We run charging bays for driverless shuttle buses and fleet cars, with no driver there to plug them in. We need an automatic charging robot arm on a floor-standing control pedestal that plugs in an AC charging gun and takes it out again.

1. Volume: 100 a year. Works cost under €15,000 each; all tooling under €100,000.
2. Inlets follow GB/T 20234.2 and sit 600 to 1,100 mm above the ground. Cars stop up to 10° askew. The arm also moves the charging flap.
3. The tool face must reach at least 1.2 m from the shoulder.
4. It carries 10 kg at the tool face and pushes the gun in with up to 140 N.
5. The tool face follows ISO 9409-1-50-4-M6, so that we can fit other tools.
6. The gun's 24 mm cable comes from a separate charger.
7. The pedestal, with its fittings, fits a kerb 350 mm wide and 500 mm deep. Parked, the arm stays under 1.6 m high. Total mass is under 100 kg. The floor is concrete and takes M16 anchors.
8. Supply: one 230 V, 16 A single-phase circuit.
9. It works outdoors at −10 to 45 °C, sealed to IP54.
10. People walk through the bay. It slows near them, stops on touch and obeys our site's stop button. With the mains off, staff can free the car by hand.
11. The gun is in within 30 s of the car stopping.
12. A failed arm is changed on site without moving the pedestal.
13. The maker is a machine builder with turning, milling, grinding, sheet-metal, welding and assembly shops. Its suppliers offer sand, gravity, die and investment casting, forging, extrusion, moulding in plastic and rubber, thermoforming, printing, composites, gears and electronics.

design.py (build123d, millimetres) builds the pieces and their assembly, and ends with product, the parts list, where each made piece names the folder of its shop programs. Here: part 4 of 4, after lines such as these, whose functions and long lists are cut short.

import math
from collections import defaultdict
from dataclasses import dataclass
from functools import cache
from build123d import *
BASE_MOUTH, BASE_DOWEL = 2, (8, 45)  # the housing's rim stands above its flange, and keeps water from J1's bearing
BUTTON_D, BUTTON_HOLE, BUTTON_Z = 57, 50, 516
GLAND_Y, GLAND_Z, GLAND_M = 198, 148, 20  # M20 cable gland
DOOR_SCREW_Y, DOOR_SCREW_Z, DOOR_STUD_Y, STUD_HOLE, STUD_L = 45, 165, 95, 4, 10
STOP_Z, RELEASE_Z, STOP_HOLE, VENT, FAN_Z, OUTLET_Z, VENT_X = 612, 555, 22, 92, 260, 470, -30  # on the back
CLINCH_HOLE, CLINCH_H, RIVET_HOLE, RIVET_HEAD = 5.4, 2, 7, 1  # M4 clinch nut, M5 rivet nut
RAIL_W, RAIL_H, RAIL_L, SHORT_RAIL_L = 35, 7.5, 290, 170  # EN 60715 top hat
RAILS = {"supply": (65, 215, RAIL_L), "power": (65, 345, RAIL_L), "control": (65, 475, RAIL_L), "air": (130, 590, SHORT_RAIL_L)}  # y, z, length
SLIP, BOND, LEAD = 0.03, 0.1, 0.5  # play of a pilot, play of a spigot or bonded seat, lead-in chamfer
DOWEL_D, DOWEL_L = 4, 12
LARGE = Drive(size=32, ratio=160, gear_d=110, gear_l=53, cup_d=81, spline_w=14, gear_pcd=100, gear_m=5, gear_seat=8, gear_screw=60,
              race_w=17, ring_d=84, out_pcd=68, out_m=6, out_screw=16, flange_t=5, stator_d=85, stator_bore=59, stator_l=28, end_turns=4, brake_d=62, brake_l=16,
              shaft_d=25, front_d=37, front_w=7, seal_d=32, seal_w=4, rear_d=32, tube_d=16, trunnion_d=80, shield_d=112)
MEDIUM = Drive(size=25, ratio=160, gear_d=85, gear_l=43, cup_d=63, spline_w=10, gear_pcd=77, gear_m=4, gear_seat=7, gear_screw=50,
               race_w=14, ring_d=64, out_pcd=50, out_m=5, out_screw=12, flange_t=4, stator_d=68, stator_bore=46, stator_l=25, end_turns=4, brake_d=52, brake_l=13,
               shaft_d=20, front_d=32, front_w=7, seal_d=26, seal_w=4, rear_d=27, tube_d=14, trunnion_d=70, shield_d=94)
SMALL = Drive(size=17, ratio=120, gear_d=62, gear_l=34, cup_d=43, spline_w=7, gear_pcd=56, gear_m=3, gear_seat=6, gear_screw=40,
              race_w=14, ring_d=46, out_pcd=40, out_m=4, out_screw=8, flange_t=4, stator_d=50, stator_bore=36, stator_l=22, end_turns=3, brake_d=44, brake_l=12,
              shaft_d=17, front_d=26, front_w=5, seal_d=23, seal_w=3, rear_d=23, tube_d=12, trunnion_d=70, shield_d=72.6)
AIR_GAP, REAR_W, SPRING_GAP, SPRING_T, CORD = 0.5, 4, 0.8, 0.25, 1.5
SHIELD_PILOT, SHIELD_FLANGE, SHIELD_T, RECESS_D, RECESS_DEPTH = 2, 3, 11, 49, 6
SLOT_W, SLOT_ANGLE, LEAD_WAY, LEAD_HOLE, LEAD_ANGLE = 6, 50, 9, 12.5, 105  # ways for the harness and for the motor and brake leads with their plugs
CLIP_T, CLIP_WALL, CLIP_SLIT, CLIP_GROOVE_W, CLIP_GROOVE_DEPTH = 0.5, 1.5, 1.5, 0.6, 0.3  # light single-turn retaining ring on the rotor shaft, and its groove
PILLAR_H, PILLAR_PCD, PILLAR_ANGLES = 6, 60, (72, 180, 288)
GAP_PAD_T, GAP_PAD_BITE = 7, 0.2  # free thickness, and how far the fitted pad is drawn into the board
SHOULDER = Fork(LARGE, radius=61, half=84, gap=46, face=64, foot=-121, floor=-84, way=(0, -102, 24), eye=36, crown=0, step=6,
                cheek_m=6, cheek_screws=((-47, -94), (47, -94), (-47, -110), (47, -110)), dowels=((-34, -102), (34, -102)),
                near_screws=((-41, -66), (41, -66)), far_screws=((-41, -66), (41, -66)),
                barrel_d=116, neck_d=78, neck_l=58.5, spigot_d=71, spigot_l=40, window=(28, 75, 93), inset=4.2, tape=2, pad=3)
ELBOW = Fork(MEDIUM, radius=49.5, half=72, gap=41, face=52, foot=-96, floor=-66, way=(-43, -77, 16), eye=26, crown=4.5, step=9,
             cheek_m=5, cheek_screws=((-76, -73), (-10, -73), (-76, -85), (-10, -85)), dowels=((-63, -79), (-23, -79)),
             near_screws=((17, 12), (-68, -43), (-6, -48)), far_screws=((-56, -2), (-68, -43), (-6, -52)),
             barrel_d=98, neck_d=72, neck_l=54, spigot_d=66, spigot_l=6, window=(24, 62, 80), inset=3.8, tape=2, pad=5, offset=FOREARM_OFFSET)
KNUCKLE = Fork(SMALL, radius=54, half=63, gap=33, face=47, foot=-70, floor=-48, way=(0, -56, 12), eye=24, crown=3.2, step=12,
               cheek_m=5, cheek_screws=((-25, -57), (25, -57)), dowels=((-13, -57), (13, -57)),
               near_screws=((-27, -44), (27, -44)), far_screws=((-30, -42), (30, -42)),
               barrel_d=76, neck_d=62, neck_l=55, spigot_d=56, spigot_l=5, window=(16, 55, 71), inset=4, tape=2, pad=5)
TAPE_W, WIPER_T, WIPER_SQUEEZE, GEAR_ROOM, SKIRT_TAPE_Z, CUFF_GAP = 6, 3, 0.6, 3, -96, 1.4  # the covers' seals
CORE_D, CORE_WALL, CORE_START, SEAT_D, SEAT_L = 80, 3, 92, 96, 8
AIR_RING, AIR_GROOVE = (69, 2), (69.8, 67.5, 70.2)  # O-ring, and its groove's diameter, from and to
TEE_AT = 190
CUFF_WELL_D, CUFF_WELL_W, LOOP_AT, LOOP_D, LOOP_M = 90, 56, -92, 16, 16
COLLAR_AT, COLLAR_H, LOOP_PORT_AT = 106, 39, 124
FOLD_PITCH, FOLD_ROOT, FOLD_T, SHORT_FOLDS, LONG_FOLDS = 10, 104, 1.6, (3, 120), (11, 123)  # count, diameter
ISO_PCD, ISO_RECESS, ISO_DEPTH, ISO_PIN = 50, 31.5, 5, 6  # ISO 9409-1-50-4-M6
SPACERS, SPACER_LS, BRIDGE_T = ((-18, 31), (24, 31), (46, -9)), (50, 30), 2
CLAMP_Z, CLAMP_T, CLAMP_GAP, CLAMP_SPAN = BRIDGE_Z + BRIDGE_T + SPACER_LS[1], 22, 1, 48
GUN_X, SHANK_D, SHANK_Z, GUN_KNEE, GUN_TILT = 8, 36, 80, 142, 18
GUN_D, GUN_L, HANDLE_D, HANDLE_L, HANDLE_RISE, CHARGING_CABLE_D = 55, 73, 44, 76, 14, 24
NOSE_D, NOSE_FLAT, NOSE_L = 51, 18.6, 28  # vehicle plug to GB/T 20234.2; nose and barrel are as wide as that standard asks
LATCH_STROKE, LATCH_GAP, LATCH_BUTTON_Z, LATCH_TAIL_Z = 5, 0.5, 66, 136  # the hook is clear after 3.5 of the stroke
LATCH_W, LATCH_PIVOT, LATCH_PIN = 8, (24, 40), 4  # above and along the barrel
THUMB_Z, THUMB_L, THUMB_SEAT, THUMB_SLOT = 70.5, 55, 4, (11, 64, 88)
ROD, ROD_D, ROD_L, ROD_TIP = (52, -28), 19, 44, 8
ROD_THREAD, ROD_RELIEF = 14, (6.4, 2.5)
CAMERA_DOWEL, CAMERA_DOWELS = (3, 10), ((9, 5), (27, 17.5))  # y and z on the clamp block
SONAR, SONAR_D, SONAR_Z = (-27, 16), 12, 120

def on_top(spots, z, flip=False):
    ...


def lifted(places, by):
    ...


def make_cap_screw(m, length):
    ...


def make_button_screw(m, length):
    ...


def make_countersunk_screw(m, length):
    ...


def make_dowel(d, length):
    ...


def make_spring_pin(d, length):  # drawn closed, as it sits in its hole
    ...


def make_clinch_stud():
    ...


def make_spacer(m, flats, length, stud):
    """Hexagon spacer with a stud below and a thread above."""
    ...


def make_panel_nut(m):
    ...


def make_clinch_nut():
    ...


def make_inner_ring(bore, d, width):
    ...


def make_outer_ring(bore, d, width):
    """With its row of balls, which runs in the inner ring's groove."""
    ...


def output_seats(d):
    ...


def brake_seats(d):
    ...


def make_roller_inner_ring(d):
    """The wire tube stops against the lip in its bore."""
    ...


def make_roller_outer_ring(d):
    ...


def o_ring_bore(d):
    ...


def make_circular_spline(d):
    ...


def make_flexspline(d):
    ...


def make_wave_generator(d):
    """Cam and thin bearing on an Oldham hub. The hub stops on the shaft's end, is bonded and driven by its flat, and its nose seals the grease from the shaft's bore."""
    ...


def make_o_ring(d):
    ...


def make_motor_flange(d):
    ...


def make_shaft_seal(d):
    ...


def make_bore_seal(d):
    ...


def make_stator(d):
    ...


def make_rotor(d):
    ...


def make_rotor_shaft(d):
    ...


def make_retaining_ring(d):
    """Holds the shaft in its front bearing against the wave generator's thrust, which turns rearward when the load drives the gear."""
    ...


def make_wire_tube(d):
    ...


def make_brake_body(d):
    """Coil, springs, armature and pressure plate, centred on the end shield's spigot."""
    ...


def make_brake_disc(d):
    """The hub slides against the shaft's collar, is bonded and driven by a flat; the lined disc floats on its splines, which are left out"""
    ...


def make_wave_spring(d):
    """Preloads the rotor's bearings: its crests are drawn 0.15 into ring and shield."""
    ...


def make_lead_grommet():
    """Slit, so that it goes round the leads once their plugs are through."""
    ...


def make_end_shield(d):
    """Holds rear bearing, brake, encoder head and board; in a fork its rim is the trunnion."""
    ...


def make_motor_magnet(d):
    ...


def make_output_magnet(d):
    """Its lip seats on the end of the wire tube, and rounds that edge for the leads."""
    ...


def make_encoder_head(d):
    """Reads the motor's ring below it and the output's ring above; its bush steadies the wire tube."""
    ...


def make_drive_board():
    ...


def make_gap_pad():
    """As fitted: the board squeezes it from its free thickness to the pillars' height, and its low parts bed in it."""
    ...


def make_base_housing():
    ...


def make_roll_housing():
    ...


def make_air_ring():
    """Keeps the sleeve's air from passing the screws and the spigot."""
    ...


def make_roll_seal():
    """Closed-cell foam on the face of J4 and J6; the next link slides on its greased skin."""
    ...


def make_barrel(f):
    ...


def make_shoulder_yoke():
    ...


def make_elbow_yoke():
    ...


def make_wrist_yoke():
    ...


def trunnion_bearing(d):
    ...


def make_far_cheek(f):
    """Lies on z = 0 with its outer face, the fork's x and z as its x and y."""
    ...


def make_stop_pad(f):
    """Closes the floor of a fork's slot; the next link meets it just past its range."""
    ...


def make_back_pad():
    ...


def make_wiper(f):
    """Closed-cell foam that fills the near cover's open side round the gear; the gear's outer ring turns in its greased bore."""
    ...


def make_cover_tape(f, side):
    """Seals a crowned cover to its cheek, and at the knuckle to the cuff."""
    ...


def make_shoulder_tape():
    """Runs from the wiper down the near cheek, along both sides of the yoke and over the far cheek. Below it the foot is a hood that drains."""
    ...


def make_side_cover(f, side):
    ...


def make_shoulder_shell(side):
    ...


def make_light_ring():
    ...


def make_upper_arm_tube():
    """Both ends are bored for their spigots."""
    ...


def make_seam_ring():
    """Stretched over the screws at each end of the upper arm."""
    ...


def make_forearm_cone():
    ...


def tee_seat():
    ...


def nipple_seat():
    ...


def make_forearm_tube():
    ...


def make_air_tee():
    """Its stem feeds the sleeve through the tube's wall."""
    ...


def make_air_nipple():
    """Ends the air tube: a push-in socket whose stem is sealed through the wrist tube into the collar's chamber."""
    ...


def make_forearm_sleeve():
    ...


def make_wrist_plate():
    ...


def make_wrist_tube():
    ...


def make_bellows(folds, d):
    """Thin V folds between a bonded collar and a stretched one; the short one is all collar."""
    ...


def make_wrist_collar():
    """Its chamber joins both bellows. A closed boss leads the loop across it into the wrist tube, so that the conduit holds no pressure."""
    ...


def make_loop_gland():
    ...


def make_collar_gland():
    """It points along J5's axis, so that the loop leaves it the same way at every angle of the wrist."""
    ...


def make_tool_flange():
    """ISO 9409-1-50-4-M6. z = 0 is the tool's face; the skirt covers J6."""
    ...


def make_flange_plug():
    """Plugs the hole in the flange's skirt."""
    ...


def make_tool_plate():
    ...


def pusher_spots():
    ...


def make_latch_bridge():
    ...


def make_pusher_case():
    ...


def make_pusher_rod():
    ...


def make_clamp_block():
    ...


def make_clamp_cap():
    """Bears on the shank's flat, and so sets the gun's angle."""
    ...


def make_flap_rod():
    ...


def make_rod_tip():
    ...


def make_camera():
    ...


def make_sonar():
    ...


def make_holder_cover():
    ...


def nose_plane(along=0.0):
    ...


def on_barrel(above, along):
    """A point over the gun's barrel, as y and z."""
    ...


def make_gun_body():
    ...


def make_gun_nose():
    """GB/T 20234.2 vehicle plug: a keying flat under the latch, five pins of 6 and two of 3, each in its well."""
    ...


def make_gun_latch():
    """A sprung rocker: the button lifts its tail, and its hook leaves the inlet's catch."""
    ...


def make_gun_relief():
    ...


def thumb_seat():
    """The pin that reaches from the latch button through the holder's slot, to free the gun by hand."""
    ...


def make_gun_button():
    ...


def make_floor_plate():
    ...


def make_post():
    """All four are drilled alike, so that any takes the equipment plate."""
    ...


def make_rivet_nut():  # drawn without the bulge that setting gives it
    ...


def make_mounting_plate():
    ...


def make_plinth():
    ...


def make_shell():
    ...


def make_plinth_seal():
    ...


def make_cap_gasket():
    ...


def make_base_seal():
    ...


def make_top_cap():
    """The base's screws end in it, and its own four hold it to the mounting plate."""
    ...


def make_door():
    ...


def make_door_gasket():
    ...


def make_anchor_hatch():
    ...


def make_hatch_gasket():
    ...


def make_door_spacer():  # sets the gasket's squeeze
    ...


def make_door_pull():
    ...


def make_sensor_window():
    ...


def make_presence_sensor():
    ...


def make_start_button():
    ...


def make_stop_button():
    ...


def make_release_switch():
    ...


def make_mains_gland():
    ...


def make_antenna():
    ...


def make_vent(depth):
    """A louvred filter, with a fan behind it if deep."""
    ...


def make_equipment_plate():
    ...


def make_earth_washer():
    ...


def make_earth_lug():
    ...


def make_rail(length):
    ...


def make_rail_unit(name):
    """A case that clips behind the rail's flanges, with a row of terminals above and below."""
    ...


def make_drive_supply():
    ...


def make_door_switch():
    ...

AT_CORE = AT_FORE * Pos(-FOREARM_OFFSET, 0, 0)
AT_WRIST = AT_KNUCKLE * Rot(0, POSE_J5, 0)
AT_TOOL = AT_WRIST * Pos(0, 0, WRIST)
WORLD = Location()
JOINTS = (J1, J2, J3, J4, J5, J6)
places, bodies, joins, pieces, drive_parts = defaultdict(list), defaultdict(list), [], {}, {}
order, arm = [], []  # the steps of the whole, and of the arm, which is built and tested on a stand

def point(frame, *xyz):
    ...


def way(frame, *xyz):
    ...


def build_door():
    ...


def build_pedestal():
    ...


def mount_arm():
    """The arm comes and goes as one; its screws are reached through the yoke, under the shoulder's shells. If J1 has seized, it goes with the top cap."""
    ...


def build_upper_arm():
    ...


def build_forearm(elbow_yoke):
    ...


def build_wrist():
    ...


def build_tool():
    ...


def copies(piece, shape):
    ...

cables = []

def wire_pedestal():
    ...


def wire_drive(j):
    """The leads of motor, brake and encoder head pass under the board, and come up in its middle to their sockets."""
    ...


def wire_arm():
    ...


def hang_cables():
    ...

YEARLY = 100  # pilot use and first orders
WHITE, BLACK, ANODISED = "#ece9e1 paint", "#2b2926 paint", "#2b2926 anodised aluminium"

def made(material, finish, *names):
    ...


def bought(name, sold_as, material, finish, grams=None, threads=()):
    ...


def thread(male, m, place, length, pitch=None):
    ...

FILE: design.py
def list_pieces():
    made("mild steel S235", BLACK, "Floor plate", "Post", "Mounting plate")
    made("steel DC01", BLACK, "Plinth", "Anchor hatch")
    made("steel DC01", WHITE, "Shell", "Service door")
    made("galvanised steel DX51D", "zinc steel", "Equipment plate")
    made("aluminium A356", WHITE, "Base housing", "Shoulder barrel", "Elbow barrel", "Elbow yoke")
    made("aluminium A356", BLACK, "Shoulder yoke", "Wrist yoke", "Wrist barrel")
    made("aluminium 6061-T6", WHITE, "Upper arm tube")
    made("aluminium 6061-T6", ANODISED, "Top cap", "Shoulder far cheek", "Elbow far cheek", "Wrist far cheek", "Forearm cone", "Wrist plate", "Roll housing", "Tool flange", "Tool plate", "Clamp block", "Clamp cap", "Flap rod")
    made("aluminium 6061-T6", "aluminium", "Forearm tube", "Wrist tube")
    made("aluminium 5052-H32", "aluminium", "Latch bridge")
    made("ASA", WHITE, "Shoulder near shell", "Shoulder far shell")
    made("PA12", WHITE, "Elbow near cover", "Elbow far cover")
    made("PA12", BLACK, "Knuckle near cover", "Knuckle far cover", "Wrist collar", "Holder cover")
    made("rubber EPDM", "#2b2926 rubber", "Forearm sleeve")
    made("rubber EPDM", "black rubber", "Short bellows", "Long bellows", "Seam ring", "Rod tip", "Shoulder stop pad", "Elbow stop pad", "Wrist stop pad", "Elbow back pad")
    made("foam", "black rubber", "Door gasket", "Hatch gasket", "Cap gasket", "Base seal", "Shoulder wiper", "Elbow wiper", "Wrist wiper", "Roll seal")  # closed-cell EPDM
    pieces["Flap rod"]["threads"] = [thread(True, 8, WORLD, ROD_THREAD)]
    pieces["Clamp block"]["threads"] = [thread(False, 8, Pos(*ROD, CLAMP_T), CLAMP_T), thread(False, SONAR_D, Pos(*SONAR, CLAMP_T), CLAMP_T)]
    made("acrylic", "#1a1512 plastic", "Sensor window")
    made("FR4", "green plastic", "Drive board")
    for d, watts, brake, front, rear, (spline, cup, cam, outer, inner, stator, rotor, coil) in (
            (LARGE, 750, 2.5, 6805, 6705, (900, 170, 300, 330, 560, 520, 150, 250)), (MEDIUM, 600, 1.5, 6804, 6704, (430, 85, 150, 180, 280, 290, 85, 150)),
            (SMALL, 200, 0.6, 6803, 6703, (170, 30, 50, 70, 120, 120, 50, 80))):
        n = d.size
        made("alloy steel 42CrMo4", "steel", f"Rotor shaft {n}")
        made("stainless steel 304", "stainless steel", f"Wire tube {n}")
        made("aluminium 6061-T6", "aluminium", f"Motor flange {n}", f"End shield {n}")
        gear = f"strain wave reducer size {n}, {d.ratio}:1, high-torque cup component set with Oldham hub, sealed hollow shaft and crossed roller bearing to the joint's drawing"
        for part, grams in (("circular spline", spline), ("flexspline", cup), ("wave generator", cam)):
            bought(f"Reducer {n} {part}", gear, "steel", "steel", grams)
        bought(f"Bore seal {n}", gear, "rubber NBR", "black rubber", 1)
        bought(f"Crossed roller {n} outer ring", gear, "steel", "blackened steel", outer)
        bought(f"Crossed roller {n} inner ring", gear, "steel", "steel", inner, [thread(False, d.out_m, s, d.out_depth) for s in lifted(output_seats(d), -d.out_grip)])
        bought(f"Spring pin {d.out_m}x{d.pin_l}", f"slotted spring pin ISO 8752 {d.out_m} x {d.pin_l}", "spring steel", "blackened steel")
        motor = f"frameless servo motor {d.stator_d} x {d.stator_l}, 48 V {watts} W"
        bought(f"Motor {n} stator", motor, "steel", "copper", stator)
        bought(f"Motor {n} rotor", motor, "steel", "blackened steel", rotor)
        stop = f"spring-applied disc brake 24 V, {brake} N m"
        bought(f"Brake {n} body", stop, "steel", "zinc steel", coil, [thread(False, 3, s, 6) for s in lifted(brake_seats(d), d.pilot_z - d.recess_z + 3.2)])
        bought(f"Brake {n} disc", stop, "steel", "#7a5a38 plastic", coil // 8)
        for part in ("inner ring", "outer ring"):
            pieces[f"Front bearing {n} {part}"] = {"bought": f"BEARING {front}"}
            bought(f"Rear bearing {n} {part}", f"ball bearing {rear}-2RS, {d.shaft_d} x {d.rear_d} x {REAR_W}", "steel", "steel")
            bought(f"Trunnion bearing {d.trunnion_d} {part}", "ball bearing 67{:02d}-2RS, {} x {:g} x {}".format(d.trunnion_d // 5, *trunnion_bearing(d)), "steel", "steel")
        pieces[f"O-ring {n}"] = {"bought": f"ORING {o_ring_bore(d)}x{CORD}", "material": "rubber NBR"}
        bought(f"Shaft seal {n}", f"shaft seal {d.shaft_d} x {d.seal_d} x {d.seal_w}", "rubber NBR", "black rubber", 2)
        bought(f"Wave spring {n}", f"wave spring for bearing {rear}, free height 1.8", "spring steel", "steel")
        bought(f"Retaining ring {n}", f"single-turn spiral retaining ring for a {d.shaft_d} shaft, {CLIP_T} x {CLIP_WALL}", "spring steel", "blackened steel")
        pieces[f"Wave spring {n}"]["flexible"] = pieces[f"Retaining ring {n}"]["flexible"] = True
        bought(f"Motor encoder ring {n}", f"magnetic encoder ring 19 bit, bore {d.shaft_d - 1.5}", "steel", "blackened steel", 6)
        bought(f"Output encoder ring {n}", f"absolute magnetic encoder ring 19 bit, bore {d.tube_d}", "steel", "blackened steel", 10)
        bought(f"Encoder head {n}", f"dual read head for absolute encoder rings, 3.3 V, SPI, with guide bush {d.tube_d}", "FR4", "green plastic", 8)
    bought("Thermal pad", f"self-adhesive thermal gap pad {GAP_PAD_T} mm, 6 W/m K, die-cut", "silicone", "#9aa7c4 rubber", 4)
    bought("Earth lock washer", "serrated lock washer DIN 6798 A 4.3", "spring steel", "zinc steel")
    bought("Earth lug", "crimp ring terminal M4, 2.5 mm2", "copper", "copper")
    bought("Lead grommet", f"slit sleeve grommet for a {LEAD_HOLE} hole", "rubber EPDM", "black rubber")
    bought("Plinth seal", "self-adhesive EPDM foam tape 3 x 8", "foam", "black rubber")
    for name, f in (("Shoulder", SHOULDER), ("Elbow near", ELBOW), ("Elbow far", ELBOW), ("Wrist near", KNUCKLE), ("Wrist far", KNUCKLE)):
        bought(f"{name} tape", f"self-adhesive EPDM foam tape {f.tape} x {TAPE_W}", "foam", "black rubber")
    bought("Door spacer", "spacer ring 4.3 x 8 x 2", "stainless steel", "stainless steel")
    bought("Rivet nut", "blind rivet nut M5, flat head", "steel", "zinc steel", 2, [thread(False, 5, Pos(0, 0, RIVET_HEAD), 12)])
    bought("Sensor nut", "lock nut M12 x 1", "stainless steel", "stainless steel", 5, [thread(False, SONAR_D, Pos(0, 0, 5), 5)])
    pieces["Air ring"] = {"bought": "ORING {}x{}".format(*AIR_RING), "material": "rubber NBR"}
    for name, m, flats, length, stud, grams in (("Board pillar", 3, 5, PILLAR_H, 5, 1), ("Long spacer", 6, 10, SPACER_LS[0], 8, 30), ("Short spacer", 6, 10, SPACER_LS[1], 11, 18),
                                                ("Thumb pin", 4, 7, THUMB_L, 6, 17)):
        bought(name, f"hexagon spacer M{m} x {length}, male and female", "steel", "zinc steel", grams, [thread(True, m, WORLD, stud), thread(False, m, Pos(0, 0, length), min(length - 1, 2 * m))])
    pieces["Cheek dowel"], pieces["Flange dowel"] = {"bought": f"ISO2338 {DOWEL_D}x{DOWEL_L}"}, {"bought": f"ISO2338 {ISO_PIN}x12"}
    pieces["Base dowel"], pieces["Camera dowel"] = ({"bought": "ISO2338 {}x{}".format(*size)} for size in (BASE_DOWEL, CAMERA_DOWEL))
    pieces["Door stud"] = {"bought": f"STUD M{STUD_HOLE}x{STUD_L}"}
    pieces["Clinch nut"], pieces["Flange plug"] = {"bought": "CLINCH M4"}, {"bought": "ISO4026 M4x5"}
    for name, sold_as, finish, grams in (
            ("Mains breaker", "residual-current circuit breaker and isolator 230 V 16 A, 30 mA", "#d8d8d2 plastic", 220), ("Surge protector", "surge protector 275 V, type 2", "#b8332a plastic", 230),
            ("Mains filter", "mains filter 250 V 10 A", "aluminium", 400), ("Control supply", "power supply 230 V to 24 V 120 W", "aluminium", 600),
            ("Terminal block", "terminal block 24 V, 8 ways", "#8d9094 plastic", 120), ("Earth terminal", "protective earth terminal block, 8 ways of 4 mm2", "#7fa02e plastic", 100),
            ("Backup battery", "uninterruptible supply 48 V 3 A with sealed lead battery 0.8 Ah and fuse", "#55585c plastic", 1400), ("Fuse block", "fuse terminal block 48 V, three ways of 1 A", "#8d9094 plastic", 60),
            ("Cabinet heater", "touch-safe cabinet heater 230 V 50 W with thermostat and thermal fuse", "#303030 plastic", 300),
            ("Controller", "robot controller and vision computer 24 V 40 W, CAN, Ethernet, 4G", "#3a3f46 paint", 1200), ("Network switch", "Ethernet switch 24 V, 5 ports with power over Ethernet", "#2f5f9e paint", 250),
            ("Input output module", "relay input output module 24 V, 8 in, 8 out", "#8d9094 plastic", 120), ("Safety relay", "configurable safety relay 24 V, six two-channel inputs, four contacts 48 V 2 A, contactor feedback", "#e2c020 plastic", 280),
            ("Contactor", "contactor 48 V DC 40 A with mirror contact, coil 24 V", "#55585c plastic", 350), ("Braking shunt", "shunt regulator 54 V 200 W with resistor", "aluminium", 450),
            ("Air pump", "diaphragm air pump 24 V 5 W, 30 kPa", "#303030 plastic", 260), ("Air valve", "solenoid valve 3/2, 24 V 2 W", "#2f5f9e plastic", 90),
            ("Pressure switch", "pressure sensor, two channels, 24 V, 0 to 10 kPa", "#d8d8d2 plastic", 90), ("Drive supply", "power supply 230 V to 48 V 1500 W", "aluminium", 3000),
            ("Presence sensor", "safety radar presence sensor 24 V, two channels", "black plastic", 25), ("Door switch", "coded magnetic safety switch 24 V, two channels, on within 8 mm", "#b8332a plastic", 20),
            ("Door magnet", "coded actuator for the safety switch", "#b8332a plastic", 15), ("Drive breaker", "DC circuit breaker 60 V, three poles of 16 A", "#d8d8d2 plastic", 360),
            ("Antenna", "4G antenna, adhesive mount", "black plastic", 30), ("Filter fan", "filter fan 24 V 4 W, IP54, 92 cut-out", "#d8d8d2 plastic", 250),
            ("Outlet filter", "outlet filter IP54, 92 cut-out", "#d8d8d2 plastic", 80), ("Door pull", "recessed pull, snap-in", "#3c3c3e plastic", 15),
            ("Light ring", "status light ring 24 V 1 W, 90 x 75", "#5f5a4c plastic", 8), ("Air tee", "push-in tee for 4 mm tube", "#303030 plastic", 4),
            ("Collar gland", "straight conduit fitting 16, plug-in", "black plastic", 8), ("Air nipple", "push-in stem fitting for 4 mm tube", "#303030 plastic", 2),
            ("Stereo camera", "stereo camera, power over Ethernet 4 W", "#26272a paint", 130)):
        bought(name, sold_as, "aluminium" if finish == "aluminium" else "ABS V0", finish, grams)
    for _, _, length in RAILS.values():
        bought(f"Rail {length}", f"top hat rail EN 60715 35 x 7.5 x {length}", "steel", "zinc steel", length // 3)
    for name, sold_as, finish, grams, m, length in (("Start button", "push button 24 V with light ring, 50 hole", "#c4c2dc plastic", 60, BUTTON_HOLE, 12),
                                                    ("Stop button", "emergency stop button, two channels, 22 hole", "#c0281e plastic", 60, STOP_HOLE, 12),
                                                    ("Release switch", "key switch 48 V 2 A with spring return, two contacts, 22 hole", "black plastic", 70, STOP_HOLE, 12),
                                                    ("Mains gland", "cable gland M20", "black plastic", 12, GLAND_M, 9)):
        bought(name, sold_as, "PA6", finish, grams, [thread(True, m, WORLD, length, 1.5)])
        bought(f"{name} nut", f"lock nut M{m} x 1.5", "PA6", "black plastic", m // 5, [thread(False, m, Pos(0, 0, 5), 5, 1.5)])
    bought("Loop gland", "conduit gland M16", "PA6", "black plastic", 8, [thread(True, LOOP_M, WORLD, 7)])
    bought("Ultrasonic sensor", "ultrasonic sensor M12, 10 to 30 V", "stainless steel", "black plastic", 20, [thread(True, SONAR_D, WORLD, 38)])
    pusher = "geared linear actuator with spring return, 24 V 4 W, 45 N, stroke 6"
    bought("Latch pusher case", pusher, "steel", "zinc steel", 90, [thread(False, 3, s, 6) for s in on_top([(x - GUN_X, y) for x, y in pusher_spots()], 0)])
    bought("Latch pusher rod", pusher, "steel", "steel", 8)
    for part, finish, grams in (("body", "#dcd8cf plastic", 420), ("nose", "black plastic", 120), ("relief", "black rubber", 15), ("latch button", "black plastic", 5), ("latch", "black plastic", 10)):
        bought(f"Gun {part}", "AC charging gun GB/T 20234.2, 32 A, robot version with clamp shank and sprung latch", "PC V0", finish, grams, [thread(False, 4, thumb_seat(), 7.5)] * (part == "latch button"))


def tolerances():
    """The pilots that centre each rotor, the faces that set its bearings, brake and encoder ring along the axis, and the dowels that line up each fork."""
    fits, face = {}, lambda r, z: {"at": [-r, 0, z], "place": 0.05}
    for name, d in (("Base housing", LARGE), ("Shoulder barrel", LARGE), ("Elbow barrel", MEDIUM), ("Wrist barrel", SMALL), ("Roll housing", SMALL)):
        fits[name] = [{"at": [d.gear_d / 2, 0, d.gear_l], "size": "H7"}, {"at": [-d.rear_bore / 2, 0, d.pilot_z + 1], "size": "H7", "position": 0.03},
                      face(d.gear_d / 2 - 2, d.flange_z), face(d.rear_bore / 2 + 2, d.rear_z)]
    for d in (LARGE, MEDIUM, SMALL):
        fits[f"Motor flange {d.size}"] = [{"at": [(d.gear_d - SLIP) / 2, 0, d.gear_l + 2], "size": "h7"}, face(d.gear_d / 2 - 2, d.flange_z), face(d.seal_d / 2 + 0.7, d.front_z)]
        fits[f"End shield {d.size}"] = [{"at": [(SLIP - d.rear_bore) / 2, 0, d.pilot_z + 1], "size": "h7"}, face(d.rear_bore / 2 + 2, d.rear_z), face(RECESS_D / 2 - 10, d.recess_z)]
        fits[f"Rotor shaft {d.size}"] = [face(d.shaft_d / 2 + 0.6, d.front_z + d.front_w), face(d.shaft_d / 2 + 0.3, d.pilot_z)]
    return {**{name: {"general": "ISO 2768-mK", "features": features} for name, features in fits.items()},
            "together": [[f"{fork} yoke", f"{fork} far cheek"] for fork in ("Shoulder", "Elbow", "Wrist")]}


def air_ways():
    """From the tee into the forearm's sleeve, and from the nipple into the long bellows."""
    room = (CORE_D + SEAT_D) / 4
    return [{"of": "air", "bar": 0.05, "in": point(AT_CORE * tee_seat(), 11, 0, 10), "out": point(AT_CORE, 0, -room, TEE_AT + 20), "bore": 2},
            {"of": "air", "bar": 0.05, "in": point(AT_WRIST * nipple_seat(), 0, 0, 6), "out": point(AT_WRIST, 0, -room, COLLAR_AT + COLLAR_H + 2 * SEAT_L), "bore": 2}]


def lay_out():
    list_pieces()
    build_pedestal()
    build_forearm(build_upper_arm())
    build_wrist()
    build_tool()
    mount_arm()
    build_door()
    wire_pedestal()
    for joint in JOINTS:
        wire_drive(joint)
    wire_arm()
    hang_cables()


if __name__ == "__main__":
    lay_out()
    assembly = Compound(children=[
        *copies("Floor plate", make_floor_plate()),  # Floor plate
        *copies("Post", make_post()),  # Post
        *copies("Mounting plate", make_mounting_plate()),  # Mounting plate
        *copies("Rivet nut", make_rivet_nut()),  # Rivet nut
        *copies("Base dowel", make_dowel(*BASE_DOWEL)),  # Base dowel
        *copies("Base housing", make_base_housing()),  # Base housing
        *copies("Motor 32 stator", make_stator(LARGE)),  # Motor 32 stator
        *copies("Rotor shaft 32", make_rotor_shaft(LARGE)),  # Rotor shaft 32
        *copies("Motor 32 rotor", make_rotor(LARGE)),  # Motor 32 rotor
        *copies("Front bearing 32 inner ring", make_inner_ring(LARGE.shaft_d, LARGE.front_d, LARGE.front_w)),  # Front bearing 32 inner ring
        *copies("Front bearing 32 outer ring", make_outer_ring(LARGE.shaft_d, LARGE.front_d, LARGE.front_w)),  # Front bearing 32 outer ring
        *copies("Retaining ring 32", make_retaining_ring(LARGE)),  # Retaining ring 32
        *copies("Motor flange 32", make_motor_flange(LARGE)),  # Motor flange 32
        *copies("Shaft seal 32", make_shaft_seal(LARGE)),  # Shaft seal 32
        *copies("O-ring 32", make_o_ring(LARGE)),  # O-ring 32
        *copies("Reducer 32 circular spline", make_circular_spline(LARGE)),  # Reducer 32 circular spline
        *copies("Reducer 32 flexspline", make_flexspline(LARGE)),  # Reducer 32 flexspline
        *copies("Reducer 32 wave generator", make_wave_generator(LARGE)),  # Reducer 32 wave generator
        *copies("Crossed roller 32 outer ring", make_roller_outer_ring(LARGE)),  # Crossed roller 32 outer ring
        *copies("Crossed roller 32 inner ring", make_roller_inner_ring(LARGE)),  # Crossed roller 32 inner ring
        *copies("Bore seal 32", make_bore_seal(LARGE)),  # Bore seal 32
        *copies("Spring pin 6x20", make_spring_pin(LARGE.out_m, LARGE.pin_l)),  # Spring pin 6x20
        *copies("Wire tube 32", make_wire_tube(LARGE)),  # Wire tube 32
        *copies("Brake 32 body", make_brake_body(LARGE)),  # Brake 32 body
        *copies("Brake 32 disc", make_brake_disc(LARGE)),  # Brake 32 disc
        *copies("Rear bearing 32 inner ring", make_inner_ring(LARGE.shaft_d, LARGE.rear_d, REAR_W)),  # Rear bearing 32 inner ring
        *copies("Rear bearing 32 outer ring", make_outer_ring(LARGE.shaft_d, LARGE.rear_d, REAR_W)),  # Rear bearing 32 outer ring
        *copies("Wave spring 32", make_wave_spring(LARGE)),  # Wave spring 32
        *copies("End shield 32", make_end_shield(LARGE)),  # End shield 32
        *copies("Motor encoder ring 32", make_motor_magnet(LARGE)),  # Motor encoder ring 32
        *copies("Lead grommet", make_lead_grommet()),  # Lead grommet
        *copies("Encoder head 32", make_encoder_head(LARGE)),  # Encoder head 32
        *copies("Output encoder ring 32", make_output_magnet(LARGE)),  # Output encoder ring 32
        *copies("Board pillar", make_spacer(3, 5, PILLAR_H, 5)),  # Board pillar
        *copies("Thermal pad", make_gap_pad()),  # Thermal pad
        *copies("Drive board", make_drive_board()),  # Drive board
        *copies("Equipment plate", make_equipment_plate()),  # Equipment plate
        *copies("Clinch nut", make_clinch_nut()),  # Clinch nut
        *copies("Rail 290", make_rail(RAIL_L)),  # Rail 290
        *copies("Rail 170", make_rail(SHORT_RAIL_L)),  # Rail 170
        *copies("Mains breaker", make_rail_unit("Mains breaker")),  # Mains breaker
        *copies("Surge protector", make_rail_unit("Surge protector")),  # Surge protector
        *copies("Mains filter", make_rail_unit("Mains filter")),  # Mains filter
        *copies("Control supply", make_rail_unit("Control supply")),  # Control supply
        *copies("Terminal block", make_rail_unit("Terminal block")),  # Terminal block
        *copies("Cabinet heater", make_rail_unit("Cabinet heater")),  # Cabinet heater
        *copies("Controller", make_rail_unit("Controller")),  # Controller
        *copies("Network switch", make_rail_unit("Network switch")),  # Network switch
        *copies("Input output module", make_rail_unit("Input output module")),  # Input output module
        *copies("Safety relay", make_rail_unit("Safety relay")),  # Safety relay
        *copies("Contactor", make_rail_unit("Contactor")),  # Contactor
        *copies("Braking shunt", make_rail_unit("Braking shunt")),  # Braking shunt
        *copies("Air pump", make_rail_unit("Air pump")),  # Air pump
        *copies("Air valve", make_rail_unit("Air valve")),  # Air valve
        *copies("Pressure switch", make_rail_unit("Pressure switch")),  # Pressure switch
        *copies("Drive breaker", make_rail_unit("Drive breaker")),  # Drive breaker
        *copies("Backup battery", make_rail_unit("Backup battery")),  # Backup battery
        *copies("Fuse block", make_rail_unit("Fuse block")),  # Fuse block
        *copies("Earth terminal", make_rail_unit("Earth terminal")),  # Earth terminal
        *copies("Drive supply", make_drive_supply()),  # Drive supply
        *copies("Earth lock washer", make_earth_washer()),  # Earth lock washer
        *copies("Earth lug", make_earth_lug()),  # Earth lug
        *copies("Plinth", make_plinth()),  # Plinth
        *copies("Hatch gasket", make_hatch_gasket()),  # Hatch gasket
        *copies("Anchor hatch", make_anchor_hatch()),  # Anchor hatch
        *copies("Shell", make_shell()),  # Shell
        *copies("Door stud", make_clinch_stud()),  # Door stud
        *copies("Plinth seal", make_plinth_seal()),  # Plinth seal
        *copies("Cap gasket", make_cap_gasket()),  # Cap gasket
        *copies("Base seal", make_base_seal()),  # Base seal
        *copies("Top cap", make_top_cap()),  # Top cap
        *copies("Start button", make_start_button()),  # Start button
        *copies("Start button nut", make_panel_nut(BUTTON_HOLE)),  # Start button nut
        *copies("Stop button", make_stop_button()),  # Stop button
        *copies("Stop button nut", make_panel_nut(STOP_HOLE)),  # Stop button nut
        *copies("Release switch", make_release_switch()),  # Release switch
        *copies("Release switch nut", make_panel_nut(STOP_HOLE)),  # Release switch nut
        *copies("Mains gland", make_mains_gland()),  # Mains gland
        *copies("Mains gland nut", make_panel_nut(GLAND_M)),  # Mains gland nut
        *copies("Sensor window", make_sensor_window()),  # Sensor window
        *copies("Presence sensor", make_presence_sensor()),  # Presence sensor
        *copies("Door switch", make_door_switch()),  # Door switch
        *copies("Antenna", make_antenna()),  # Antenna
        *copies("Filter fan", make_vent(30)),  # Filter fan
        *copies("Outlet filter", make_vent(12)),  # Outlet filter
        *copies("Door gasket", make_door_gasket()),  # Door gasket
        *copies("Door spacer", make_door_spacer()),  # Door spacer
        *copies("Service door", make_door()),  # Service door
        *copies("Door magnet", make_door_switch()),  # Door magnet
        *copies("Door pull", make_door_pull()),  # Door pull
        *copies("Shoulder yoke", make_shoulder_yoke()),  # Shoulder yoke
        *copies("Shoulder stop pad", make_stop_pad(SHOULDER)),  # Shoulder stop pad
        *copies("Shoulder wiper", make_wiper(SHOULDER)),  # Shoulder wiper
        *copies("Shoulder tape", make_shoulder_tape()),  # Shoulder tape
        *copies("Shoulder barrel", make_barrel(SHOULDER)),  # Shoulder barrel
        *copies("Cheek dowel", make_dowel(DOWEL_D, DOWEL_L)),  # Cheek dowel
        *copies("Shoulder far cheek", make_far_cheek(SHOULDER)),  # Shoulder far cheek
        *copies("Trunnion bearing 80 inner ring", make_inner_ring(*trunnion_bearing(LARGE))),  # Trunnion bearing 80 inner ring
        *copies("Trunnion bearing 80 outer ring", make_outer_ring(*trunnion_bearing(LARGE))),  # Trunnion bearing 80 outer ring
        *copies("Upper arm tube", make_upper_arm_tube()),  # Upper arm tube
        *copies("Seam ring", make_seam_ring()),  # Seam ring
        *copies("Elbow yoke", make_elbow_yoke()),  # Elbow yoke
        *copies("Shoulder near shell", make_shoulder_shell(-1)),  # Shoulder near shell
        *copies("Light ring", make_light_ring()),  # Light ring
        *copies("Shoulder far shell", make_shoulder_shell(1)),  # Shoulder far shell
        *copies("Elbow stop pad", make_stop_pad(ELBOW)),  # Elbow stop pad
        *copies("Elbow back pad", make_back_pad()),  # Elbow back pad
        *copies("Elbow wiper", make_wiper(ELBOW)),  # Elbow wiper
        *copies("Elbow near tape", make_cover_tape(ELBOW, -1)),  # Elbow near tape
        *copies("Elbow far tape", make_cover_tape(ELBOW, 1)),  # Elbow far tape
        *copies("Elbow barrel", make_barrel(ELBOW)),  # Elbow barrel
        *copies("Motor 25 stator", make_stator(MEDIUM)),  # Motor 25 stator
        *copies("Rotor shaft 25", make_rotor_shaft(MEDIUM)),  # Rotor shaft 25
        *copies("Motor 25 rotor", make_rotor(MEDIUM)),  # Motor 25 rotor
        *copies("Front bearing 25 inner ring", make_inner_ring(MEDIUM.shaft_d, MEDIUM.front_d, MEDIUM.front_w)),  # Front bearing 25 inner ring
        *copies("Front bearing 25 outer ring", make_outer_ring(MEDIUM.shaft_d, MEDIUM.front_d, MEDIUM.front_w)),  # Front bearing 25 outer ring
        *copies("Retaining ring 25", make_retaining_ring(MEDIUM)),  # Retaining ring 25
        *copies("Motor flange 25", make_motor_flange(MEDIUM)),  # Motor flange 25
        *copies("Shaft seal 25", make_shaft_seal(MEDIUM)),  # Shaft seal 25
        *copies("O-ring 25", make_o_ring(MEDIUM)),  # O-ring 25
        *copies("Reducer 25 circular spline", make_circular_spline(MEDIUM)),  # Reducer 25 circular spline
        *copies("Reducer 25 flexspline", make_flexspline(MEDIUM)),  # Reducer 25 flexspline
        *copies("Reducer 25 wave generator", make_wave_generator(MEDIUM)),  # Reducer 25 wave generator
        *copies("Crossed roller 25 outer ring", make_roller_outer_ring(MEDIUM)),  # Crossed roller 25 outer ring
        *copies("Crossed roller 25 inner ring", make_roller_inner_ring(MEDIUM)),  # Crossed roller 25 inner ring
        *copies("Bore seal 25", make_bore_seal(MEDIUM)),  # Bore seal 25
        *copies("Spring pin 5x16", make_spring_pin(MEDIUM.out_m, MEDIUM.pin_l)),  # Spring pin 5x16
        *copies("Wire tube 25", make_wire_tube(MEDIUM)),  # Wire tube 25
        *copies("Brake 25 body", make_brake_body(MEDIUM)),  # Brake 25 body
        *copies("Brake 25 disc", make_brake_disc(MEDIUM)),  # Brake 25 disc
        *copies("Rear bearing 25 inner ring", make_inner_ring(MEDIUM.shaft_d, MEDIUM.rear_d, REAR_W)),  # Rear bearing 25 inner ring
        *copies("Rear bearing 25 outer ring", make_outer_ring(MEDIUM.shaft_d, MEDIUM.rear_d, REAR_W)),  # Rear bearing 25 outer ring
        *copies("Wave spring 25", make_wave_spring(MEDIUM)),  # Wave spring 25
        *copies("End shield 25", make_end_shield(MEDIUM)),  # End shield 25
        *copies("Motor encoder ring 25", make_motor_magnet(MEDIUM)),  # Motor encoder ring 25
        *copies("Encoder head 25", make_encoder_head(MEDIUM)),  # Encoder head 25
        *copies("Output encoder ring 25", make_output_magnet(MEDIUM)),  # Output encoder ring 25
        *copies("Elbow far cheek", make_far_cheek(ELBOW)),  # Elbow far cheek
        *copies("Trunnion bearing 70 inner ring", make_inner_ring(*trunnion_bearing(MEDIUM))),  # Trunnion bearing 70 inner ring
        *copies("Trunnion bearing 70 outer ring", make_outer_ring(*trunnion_bearing(MEDIUM))),  # Trunnion bearing 70 outer ring
        *copies("Forearm cone", make_forearm_cone()),  # Forearm cone
        *copies("Forearm tube", make_forearm_tube()),  # Forearm tube
        *copies("Air tee", make_air_tee()),  # Air tee
        *copies("Roll housing", make_roll_housing()),  # Roll housing
        *copies("Motor 17 stator", make_stator(SMALL)),  # Motor 17 stator
        *copies("Rotor shaft 17", make_rotor_shaft(SMALL)),  # Rotor shaft 17
        *copies("Motor 17 rotor", make_rotor(SMALL)),  # Motor 17 rotor
        *copies("Front bearing 17 inner ring", make_inner_ring(SMALL.shaft_d, SMALL.front_d, SMALL.front_w)),  # Front bearing 17 inner ring
        *copies("Front bearing 17 outer ring", make_outer_ring(SMALL.shaft_d, SMALL.front_d, SMALL.front_w)),  # Front bearing 17 outer ring
        *copies("Retaining ring 17", make_retaining_ring(SMALL)),  # Retaining ring 17
        *copies("Motor flange 17", make_motor_flange(SMALL)),  # Motor flange 17
        *copies("Shaft seal 17", make_shaft_seal(SMALL)),  # Shaft seal 17
        *copies("O-ring 17", make_o_ring(SMALL)),  # O-ring 17
        *copies("Reducer 17 circular spline", make_circular_spline(SMALL)),  # Reducer 17 circular spline
        *copies("Reducer 17 flexspline", make_flexspline(SMALL)),  # Reducer 17 flexspline
        *copies("Reducer 17 wave generator", make_wave_generator(SMALL)),  # Reducer 17 wave generator
        *copies("Crossed roller 17 outer ring", make_roller_outer_ring(SMALL)),  # Crossed roller 17 outer ring
        *copies("Crossed roller 17 inner ring", make_roller_inner_ring(SMALL)),  # Crossed roller 17 inner ring
        *copies("Bore seal 17", make_bore_seal(SMALL)),  # Bore seal 17
        *copies("Spring pin 4x12", make_spring_pin(SMALL.out_m, SMALL.pin_l)),  # Spring pin 4x12
        *copies("Wire tube 17", make_wire_tube(SMALL)),  # Wire tube 17
        *copies("Brake 17 body", make_brake_body(SMALL)),  # Brake 17 body
        *copies("Brake 17 disc", make_brake_disc(SMALL)),  # Brake 17 disc
        *copies("Rear bearing 17 inner ring", make_inner_ring(SMALL.shaft_d, SMALL.rear_d, REAR_W)),  # Rear bearing 17 inner ring
        *copies("Rear bearing 17 outer ring", make_outer_ring(SMALL.shaft_d, SMALL.rear_d, REAR_W)),  # Rear bearing 17 outer ring
        *copies("Wave spring 17", make_wave_spring(SMALL)),  # Wave spring 17
        *copies("End shield 17", make_end_shield(SMALL)),  # End shield 17
        *copies("Motor encoder ring 17", make_motor_magnet(SMALL)),  # Motor encoder ring 17
        *copies("Encoder head 17", make_encoder_head(SMALL)),  # Encoder head 17
        *copies("Output encoder ring 17", make_output_magnet(SMALL)),  # Output encoder ring 17
        *copies("Air ring", make_air_ring()),  # Air ring
        *copies("Roll seal", make_roll_seal()),  # Roll seal
        *copies("Forearm sleeve", make_forearm_sleeve()),  # Forearm sleeve
        *copies("Elbow near cover", make_side_cover(ELBOW, -1)),  # Elbow near cover
        *copies("Elbow far cover", make_side_cover(ELBOW, 1)),  # Elbow far cover
        *copies("Wrist yoke", make_wrist_yoke()),  # Wrist yoke
        *copies("Loop gland", make_loop_gland()),  # Loop gland
        *copies("Wrist stop pad", make_stop_pad(KNUCKLE)),  # Wrist stop pad
        *copies("Wrist wiper", make_wiper(KNUCKLE)),  # Wrist wiper
        *copies("Wrist near tape", make_cover_tape(KNUCKLE, -1)),  # Wrist near tape
        *copies("Wrist far tape", make_cover_tape(KNUCKLE, 1)),  # Wrist far tape
        *copies("Wrist barrel", make_barrel(KNUCKLE)),  # Wrist barrel
        *copies("Wrist far cheek", make_far_cheek(KNUCKLE)),  # Wrist far cheek
        *copies("Wrist plate", make_wrist_plate()),  # Wrist plate
        *copies("Wrist tube", make_wrist_tube()),  # Wrist tube
        *copies("Short bellows", make_bellows(*SHORT_FOLDS)),  # Short bellows
        *copies("Wrist collar", make_wrist_collar()),  # Wrist collar
        *copies("Air nipple", make_air_nipple()),  # Air nipple
        *copies("Collar gland", make_collar_gland()),  # Collar gland
        *copies("Long bellows", make_bellows(*LONG_FOLDS)),  # Long bellows
        *copies("Knuckle near cover", make_side_cover(KNUCKLE, -1)),  # Knuckle near cover
        *copies("Knuckle far cover", make_side_cover(KNUCKLE, 1)),  # Knuckle far cover
        *copies("Tool flange", make_tool_flange()),  # Tool flange
        *copies("Flange plug", make_flange_plug()),  # Flange plug
        *copies("Flange dowel", make_dowel(ISO_PIN, 12)),  # Flange dowel
        *copies("Tool plate", make_tool_plate()),  # Tool plate
        *copies("Long spacer", make_spacer(6, 10, SPACER_LS[0], 8)),  # Long spacer
        *copies("Latch bridge", make_latch_bridge()),  # Latch bridge
        *copies("Latch pusher case", make_pusher_case()),  # Latch pusher case
        *copies("Latch pusher rod", make_pusher_rod()),  # Latch pusher rod
        *copies("Short spacer", make_spacer(6, 10, SPACER_LS[1], 11)),  # Short spacer
        *copies("Clamp block", make_clamp_block()),  # Clamp block
        *copies("Ultrasonic sensor", make_sonar()),  # Ultrasonic sensor
        *copies("Sensor nut", make_panel_nut(SONAR_D)),  # Sensor nut
        *copies("Clamp cap", make_clamp_cap()),  # Clamp cap
        *copies("Holder cover", make_holder_cover()),  # Holder cover
        *copies("Flap rod", make_flap_rod()),  # Flap rod
        *copies("Rod tip", make_rod_tip()),  # Rod tip
        *copies("Stereo camera", make_camera()),  # Stereo camera
        *copies("Camera dowel", make_dowel(*CAMERA_DOWEL)),  # Camera dowel
        *copies("Gun body", make_gun_body()),  # Gun body
        *copies("Gun nose", make_gun_nose()),  # Gun nose
        *copies("Gun relief", make_gun_relief()),  # Gun relief
        *copies("Gun latch button", make_gun_button()),  # Gun latch button
        *copies("Gun latch", make_gun_latch()),  # Gun latch
        *copies("Thumb pin", make_spacer(4, 7, THUMB_L, 6)),  # Thumb pin
        *copies("Button screw M3x6", make_button_screw(3, 6)),  # Button screw M3x6
        *copies("Button screw M3x8", make_button_screw(3, 8)),  # Button screw M3x8
        *copies("Button screw M4x6", make_button_screw(4, 6)),  # Button screw M4x6
        *copies("Button screw M4x8 with thread lock", make_button_screw(4, 8)),  # Button screw M4x8 with thread lock
        *copies("Button screw M4x10 with thread lock", make_button_screw(4, 10)),  # Button screw M4x10 with thread lock
        *copies("Countersunk screw M8x40 with thread lock", make_countersunk_screw(8, 40)),  # Countersunk screw M8x40 with thread lock
        *copies("Cap screw M3x8", make_cap_screw(3, 8)),  # Cap screw M3x8
        *copies("Cap screw M3x10", make_cap_screw(3, 10)),  # Cap screw M3x10
        *copies("Cap screw M3x16", make_cap_screw(3, 16)),  # Cap screw M3x16
        *copies("Cap screw M3x25", make_cap_screw(3, 25)),  # Cap screw M3x25
        *copies("Cap screw M3x40", make_cap_screw(3, 40)),  # Cap screw M3x40
        *copies("Cap screw M4x5", make_cap_screw(4, 5)),  # Cap screw M4x5
        *copies("Cap screw M4x8 with thread lock", make_cap_screw(4, 8)),  # Cap screw M4x8 with thread lock
        *copies("Cap screw M4x50", make_cap_screw(4, 50)),  # Cap screw M4x50
        *copies("Cap screw M5x12 with thread lock", make_cap_screw(5, 12)),  # Cap screw M5x12 with thread lock
        *copies("Cap screw M5x16", make_cap_screw(5, 16)),  # Cap screw M5x16
        *copies("Cap screw M5x25", make_cap_screw(5, 25)),  # Cap screw M5x25
        *copies("Cap screw M5x60", make_cap_screw(5, 60)),  # Cap screw M5x60
        *copies("Cap screw M6x12 with thread lock", make_cap_screw(6, 12)),  # Cap screw M6x12 with thread lock
        *copies("Cap screw M6x16 with thread lock", make_cap_screw(6, 16)),  # Cap screw M6x16 with thread lock
        *copies("Cap screw M6x25", make_cap_screw(6, 25)),  # Cap screw M6x25
        *copies("Cap screw M8x25 with thread lock", make_cap_screw(8, 25)),  # Cap screw M8x25 with thread lock
        *copies("Countersunk screw M3x10", make_countersunk_screw(3, 10)),  # Countersunk screw M3x10
        *copies("Countersunk screw M4x10 with thread lock", make_countersunk_screw(4, 10)),  # Countersunk screw M4x10 with thread lock
    ])

    # Rated: the motors' 2.25, 1.2 and 0.5 N m by ratio and 75% efficiency, within the gears' limits for mean torque of 281, 140 and 51.
    # Peak: the boards' current limits, under the gears' repeated peaks of 484, 229 and 70.
    # The crossed roller bearings of J1 and J4 bear tilting moments of 1470 and 250 N m at rest, against 400 and 90 at most.
    RATINGS = {LARGE: (270, 400, 120), MEDIUM: (140, 200, 180), SMALL: (45, 68, 180)}  # rated and peak N m, degrees a second
    AIMED, PLUGGED = ({j.name: angle for j, angle in zip(JOINTS, pose)} for pose in ((-25.6, 44.1, -30.9, -52.9, -93.5, 130.1), (-23.3, 48.5, -38.3, -53.9, -90.3, 132.9)))
    gun_nose = AT_TOOL * Pos(GUN_X, 0, 0) * nose_plane(GUN_L + NOSE_L).location

    CHAIN = ("pedestal", "shoulder", "upper arm", "forearm", "knuckle", "wrist", "tool")
    outward = {j.name: way(j.at, 0, 0, 1 if j.housed == moves else -1) for j, moves in zip(JOINTS, CHAIN[1:])}
    latch = {"type": "slide", "on": "tool", "at": point(AT_TOOL, GUN_X, 0, LATCH_BUTTON_Z), "axis": way(AT_TOOL, 0, 0, 1)}
    product = {
        "name": "Automatic EV charging robot arm",
        "yearly": YEARLY,
        "pieces": pieces,
        "bodies": dict(bodies),
        "joins": joins,
        "joints": [
            *({"name": j.name, "type": "hinge", "on": base, "moves": moves, "at": point(j.at, 0, 0, 0), "axis": outward[j.name], "range": [end - j.pose for end in j.limits]}
              for j, base, moves in zip(JOINTS, CHAIN, CHAIN[1:])),
            *({"name": f"{j.name} rotor", "type": "hinge", "on": j.housed, "moves": f"{j.name} rotor", "at": point(j.at, 0, 0, j.drive.stack_z), "axis": outward[j.name]} for j in JOINTS),
            {"name": "latch pusher", "moves": "latch pusher", **latch, "range": [0, LATCH_STROKE + LATCH_GAP]},
            {"name": "latch button", "moves": "latch button", **latch, "range": [0, LATCH_STROKE]},
            {"name": "latch", "type": "hinge", "on": "tool", "moves": "latch", "at": point(AT_TOOL, GUN_X, *on_barrel(*LATCH_PIVOT)), "axis": way(AT_TOOL, -1, 0, 0), "range": [0, 9]},
        ],
        "couples": [{"follows": f"{j.name} rotor", "drive": j.name, "ratio": j.drive.ratio * (1 if j.housed == moves else -1), "between": drive_parts[j.name]["between"], "unit": True}
                    for j, moves in zip(JOINTS, CHAIN[1:])],
        "followers": [{"joint": "latch button", "between": ["Gun latch button-1", "Latch pusher rod-1"], "toward": -1},
                      {"joint": "latch", "between": ["Gun latch-1", "Gun latch button-1"], "toward": -1}],
        "drives": [
            *({"joint": j.name, "by": drive_parts[j.name]["by"], **dict(zip(("rated", "peak", "speed"), RATINGS[j.drive])), "brake": True} for j in JOINTS),
            {"joint": "latch pusher", "by": ["Latch pusher case-1", "Latch pusher rod-1"], "rated": 25, "peak": 45, "speed": 12},
        ],
        "tools": [{"on": "Tool flange-1", "at": point(AT_TOOL, 0, 0, 0), "payload_kg": 10}],
        # Supply rails and what they reach:
        # 230 V, 9 A: mains gland, breaker, surge protector and filter, to the drive supply, the control supply and the heater.
        # Earth: from the cord to the earth terminal, and from there one wire each to filter, surge protector, equipment plate, frame, plinth, shell and door. The arm is bonded by the screws of base and cap on bare faces.
        # 48 V, 31 A: drive supply, two contactors in series, braking shunt and breaker; then three branches of 16 A (30 A for seconds): J1, J2 in the brown pair, and J3 to J6 from board to board in the red pair.
        # The controller holds the sum to the supply's 1500 W; J2 at peak torque and full speed takes 1100 W.
        # 24 V, 5 A: control supply and terminal block, to controller, network switch, input output module, safety relay and fan.
        # 48 V from ahead of the contactors, through backup battery and fuse block, runs with CAN in the violet cable from board to board:
        # one line (1 A) stays on for logic and encoders; the safe line (1 A) passes the safety relay, feeds the brakes and holds the gate drivers' supply on.
        # Each drive board feeds its motor (three orange leads, measured to 80 A), its brake (grey, switched at 24 V mean) and its encoder head (white, 3.3 V). J6's board also serves the latch pusher and the ultrasonic sensor.
        # Stop button, door switch, pressure switch and radar go to the safety relay on two channels each, and so does the site's own stop button or scanner.
        # The relay drops the safe line and both contactors, whose mirror contacts it reads before a restart: the bridges are off and the brakes close, whatever the firmware does.
        # With a person in the radar's field the tool moves at 250 mm/s at most. The two encoders of each joint give its torque, and so the force on the gun.
        # To free a person or a car, the release switch puts the battery on the safe line with the contactors open: the brakes open, and the shorted windings let the arm sink slowly. The thumb pin opens the gun's latch.
        # The module serves start button, light rings, air pump and valve. The camera takes power and data from the switch, in the turquoise cable, through the loop.
        # Air, 5 kPa: pump, valve and pressure switch, in the blue tube to the tee in the forearm's sleeve, and through the loop to the nipple of both bellows.
        # Air tube and camera cable part at couplers (M8) behind J1, J4 and J6. Leads in the joints are loose PTFE cores in a braid.
        "cables": cables,
        "order": order,
        "show": [
            {"move": {"base": -30, "shoulder": 18, "elbow": -24, "wrist bend": -70, "tool roll": 60}, "seconds": 1.2},
            {"move": AIMED, "seconds": 1.1},
            {"move": PLUGGED, "seconds": 0.9},
            {"move": {"latch pusher": LATCH_STROKE + LATCH_GAP}, "seconds": 0.5},
            {"move": AIMED, "seconds": 0.7},
            {"move": {"base": -30, "shoulder": 18, "elbow": -24, "forearm roll": 0, "wrist bend": -70, "tool roll": 60, "latch pusher": 0}, "seconds": 0.9},
            {"move": {j.name: 0 for j in JOINTS}, "seconds": 1},
        ],
        "stands": False,
        "mounted": ["Floor plate-1"],  # on four M16 anchors, which belong to the site
        "tolerances": tolerances(),
        "spec": {"grams": 77700, "volts": 230, "watts": 1000, "ip": 54, "use": "outdoor", "celsius": [-10, 45], "hot": {"Cabinet heater-1": 85}, "flows": air_ways(),
                 "loads": [{"on": "Gun nose-1", "newtons": 140, "way": way(gun_nose, 0, 0, -1), "at": point(gun_nose, 0, 0, 0)}]},
    }
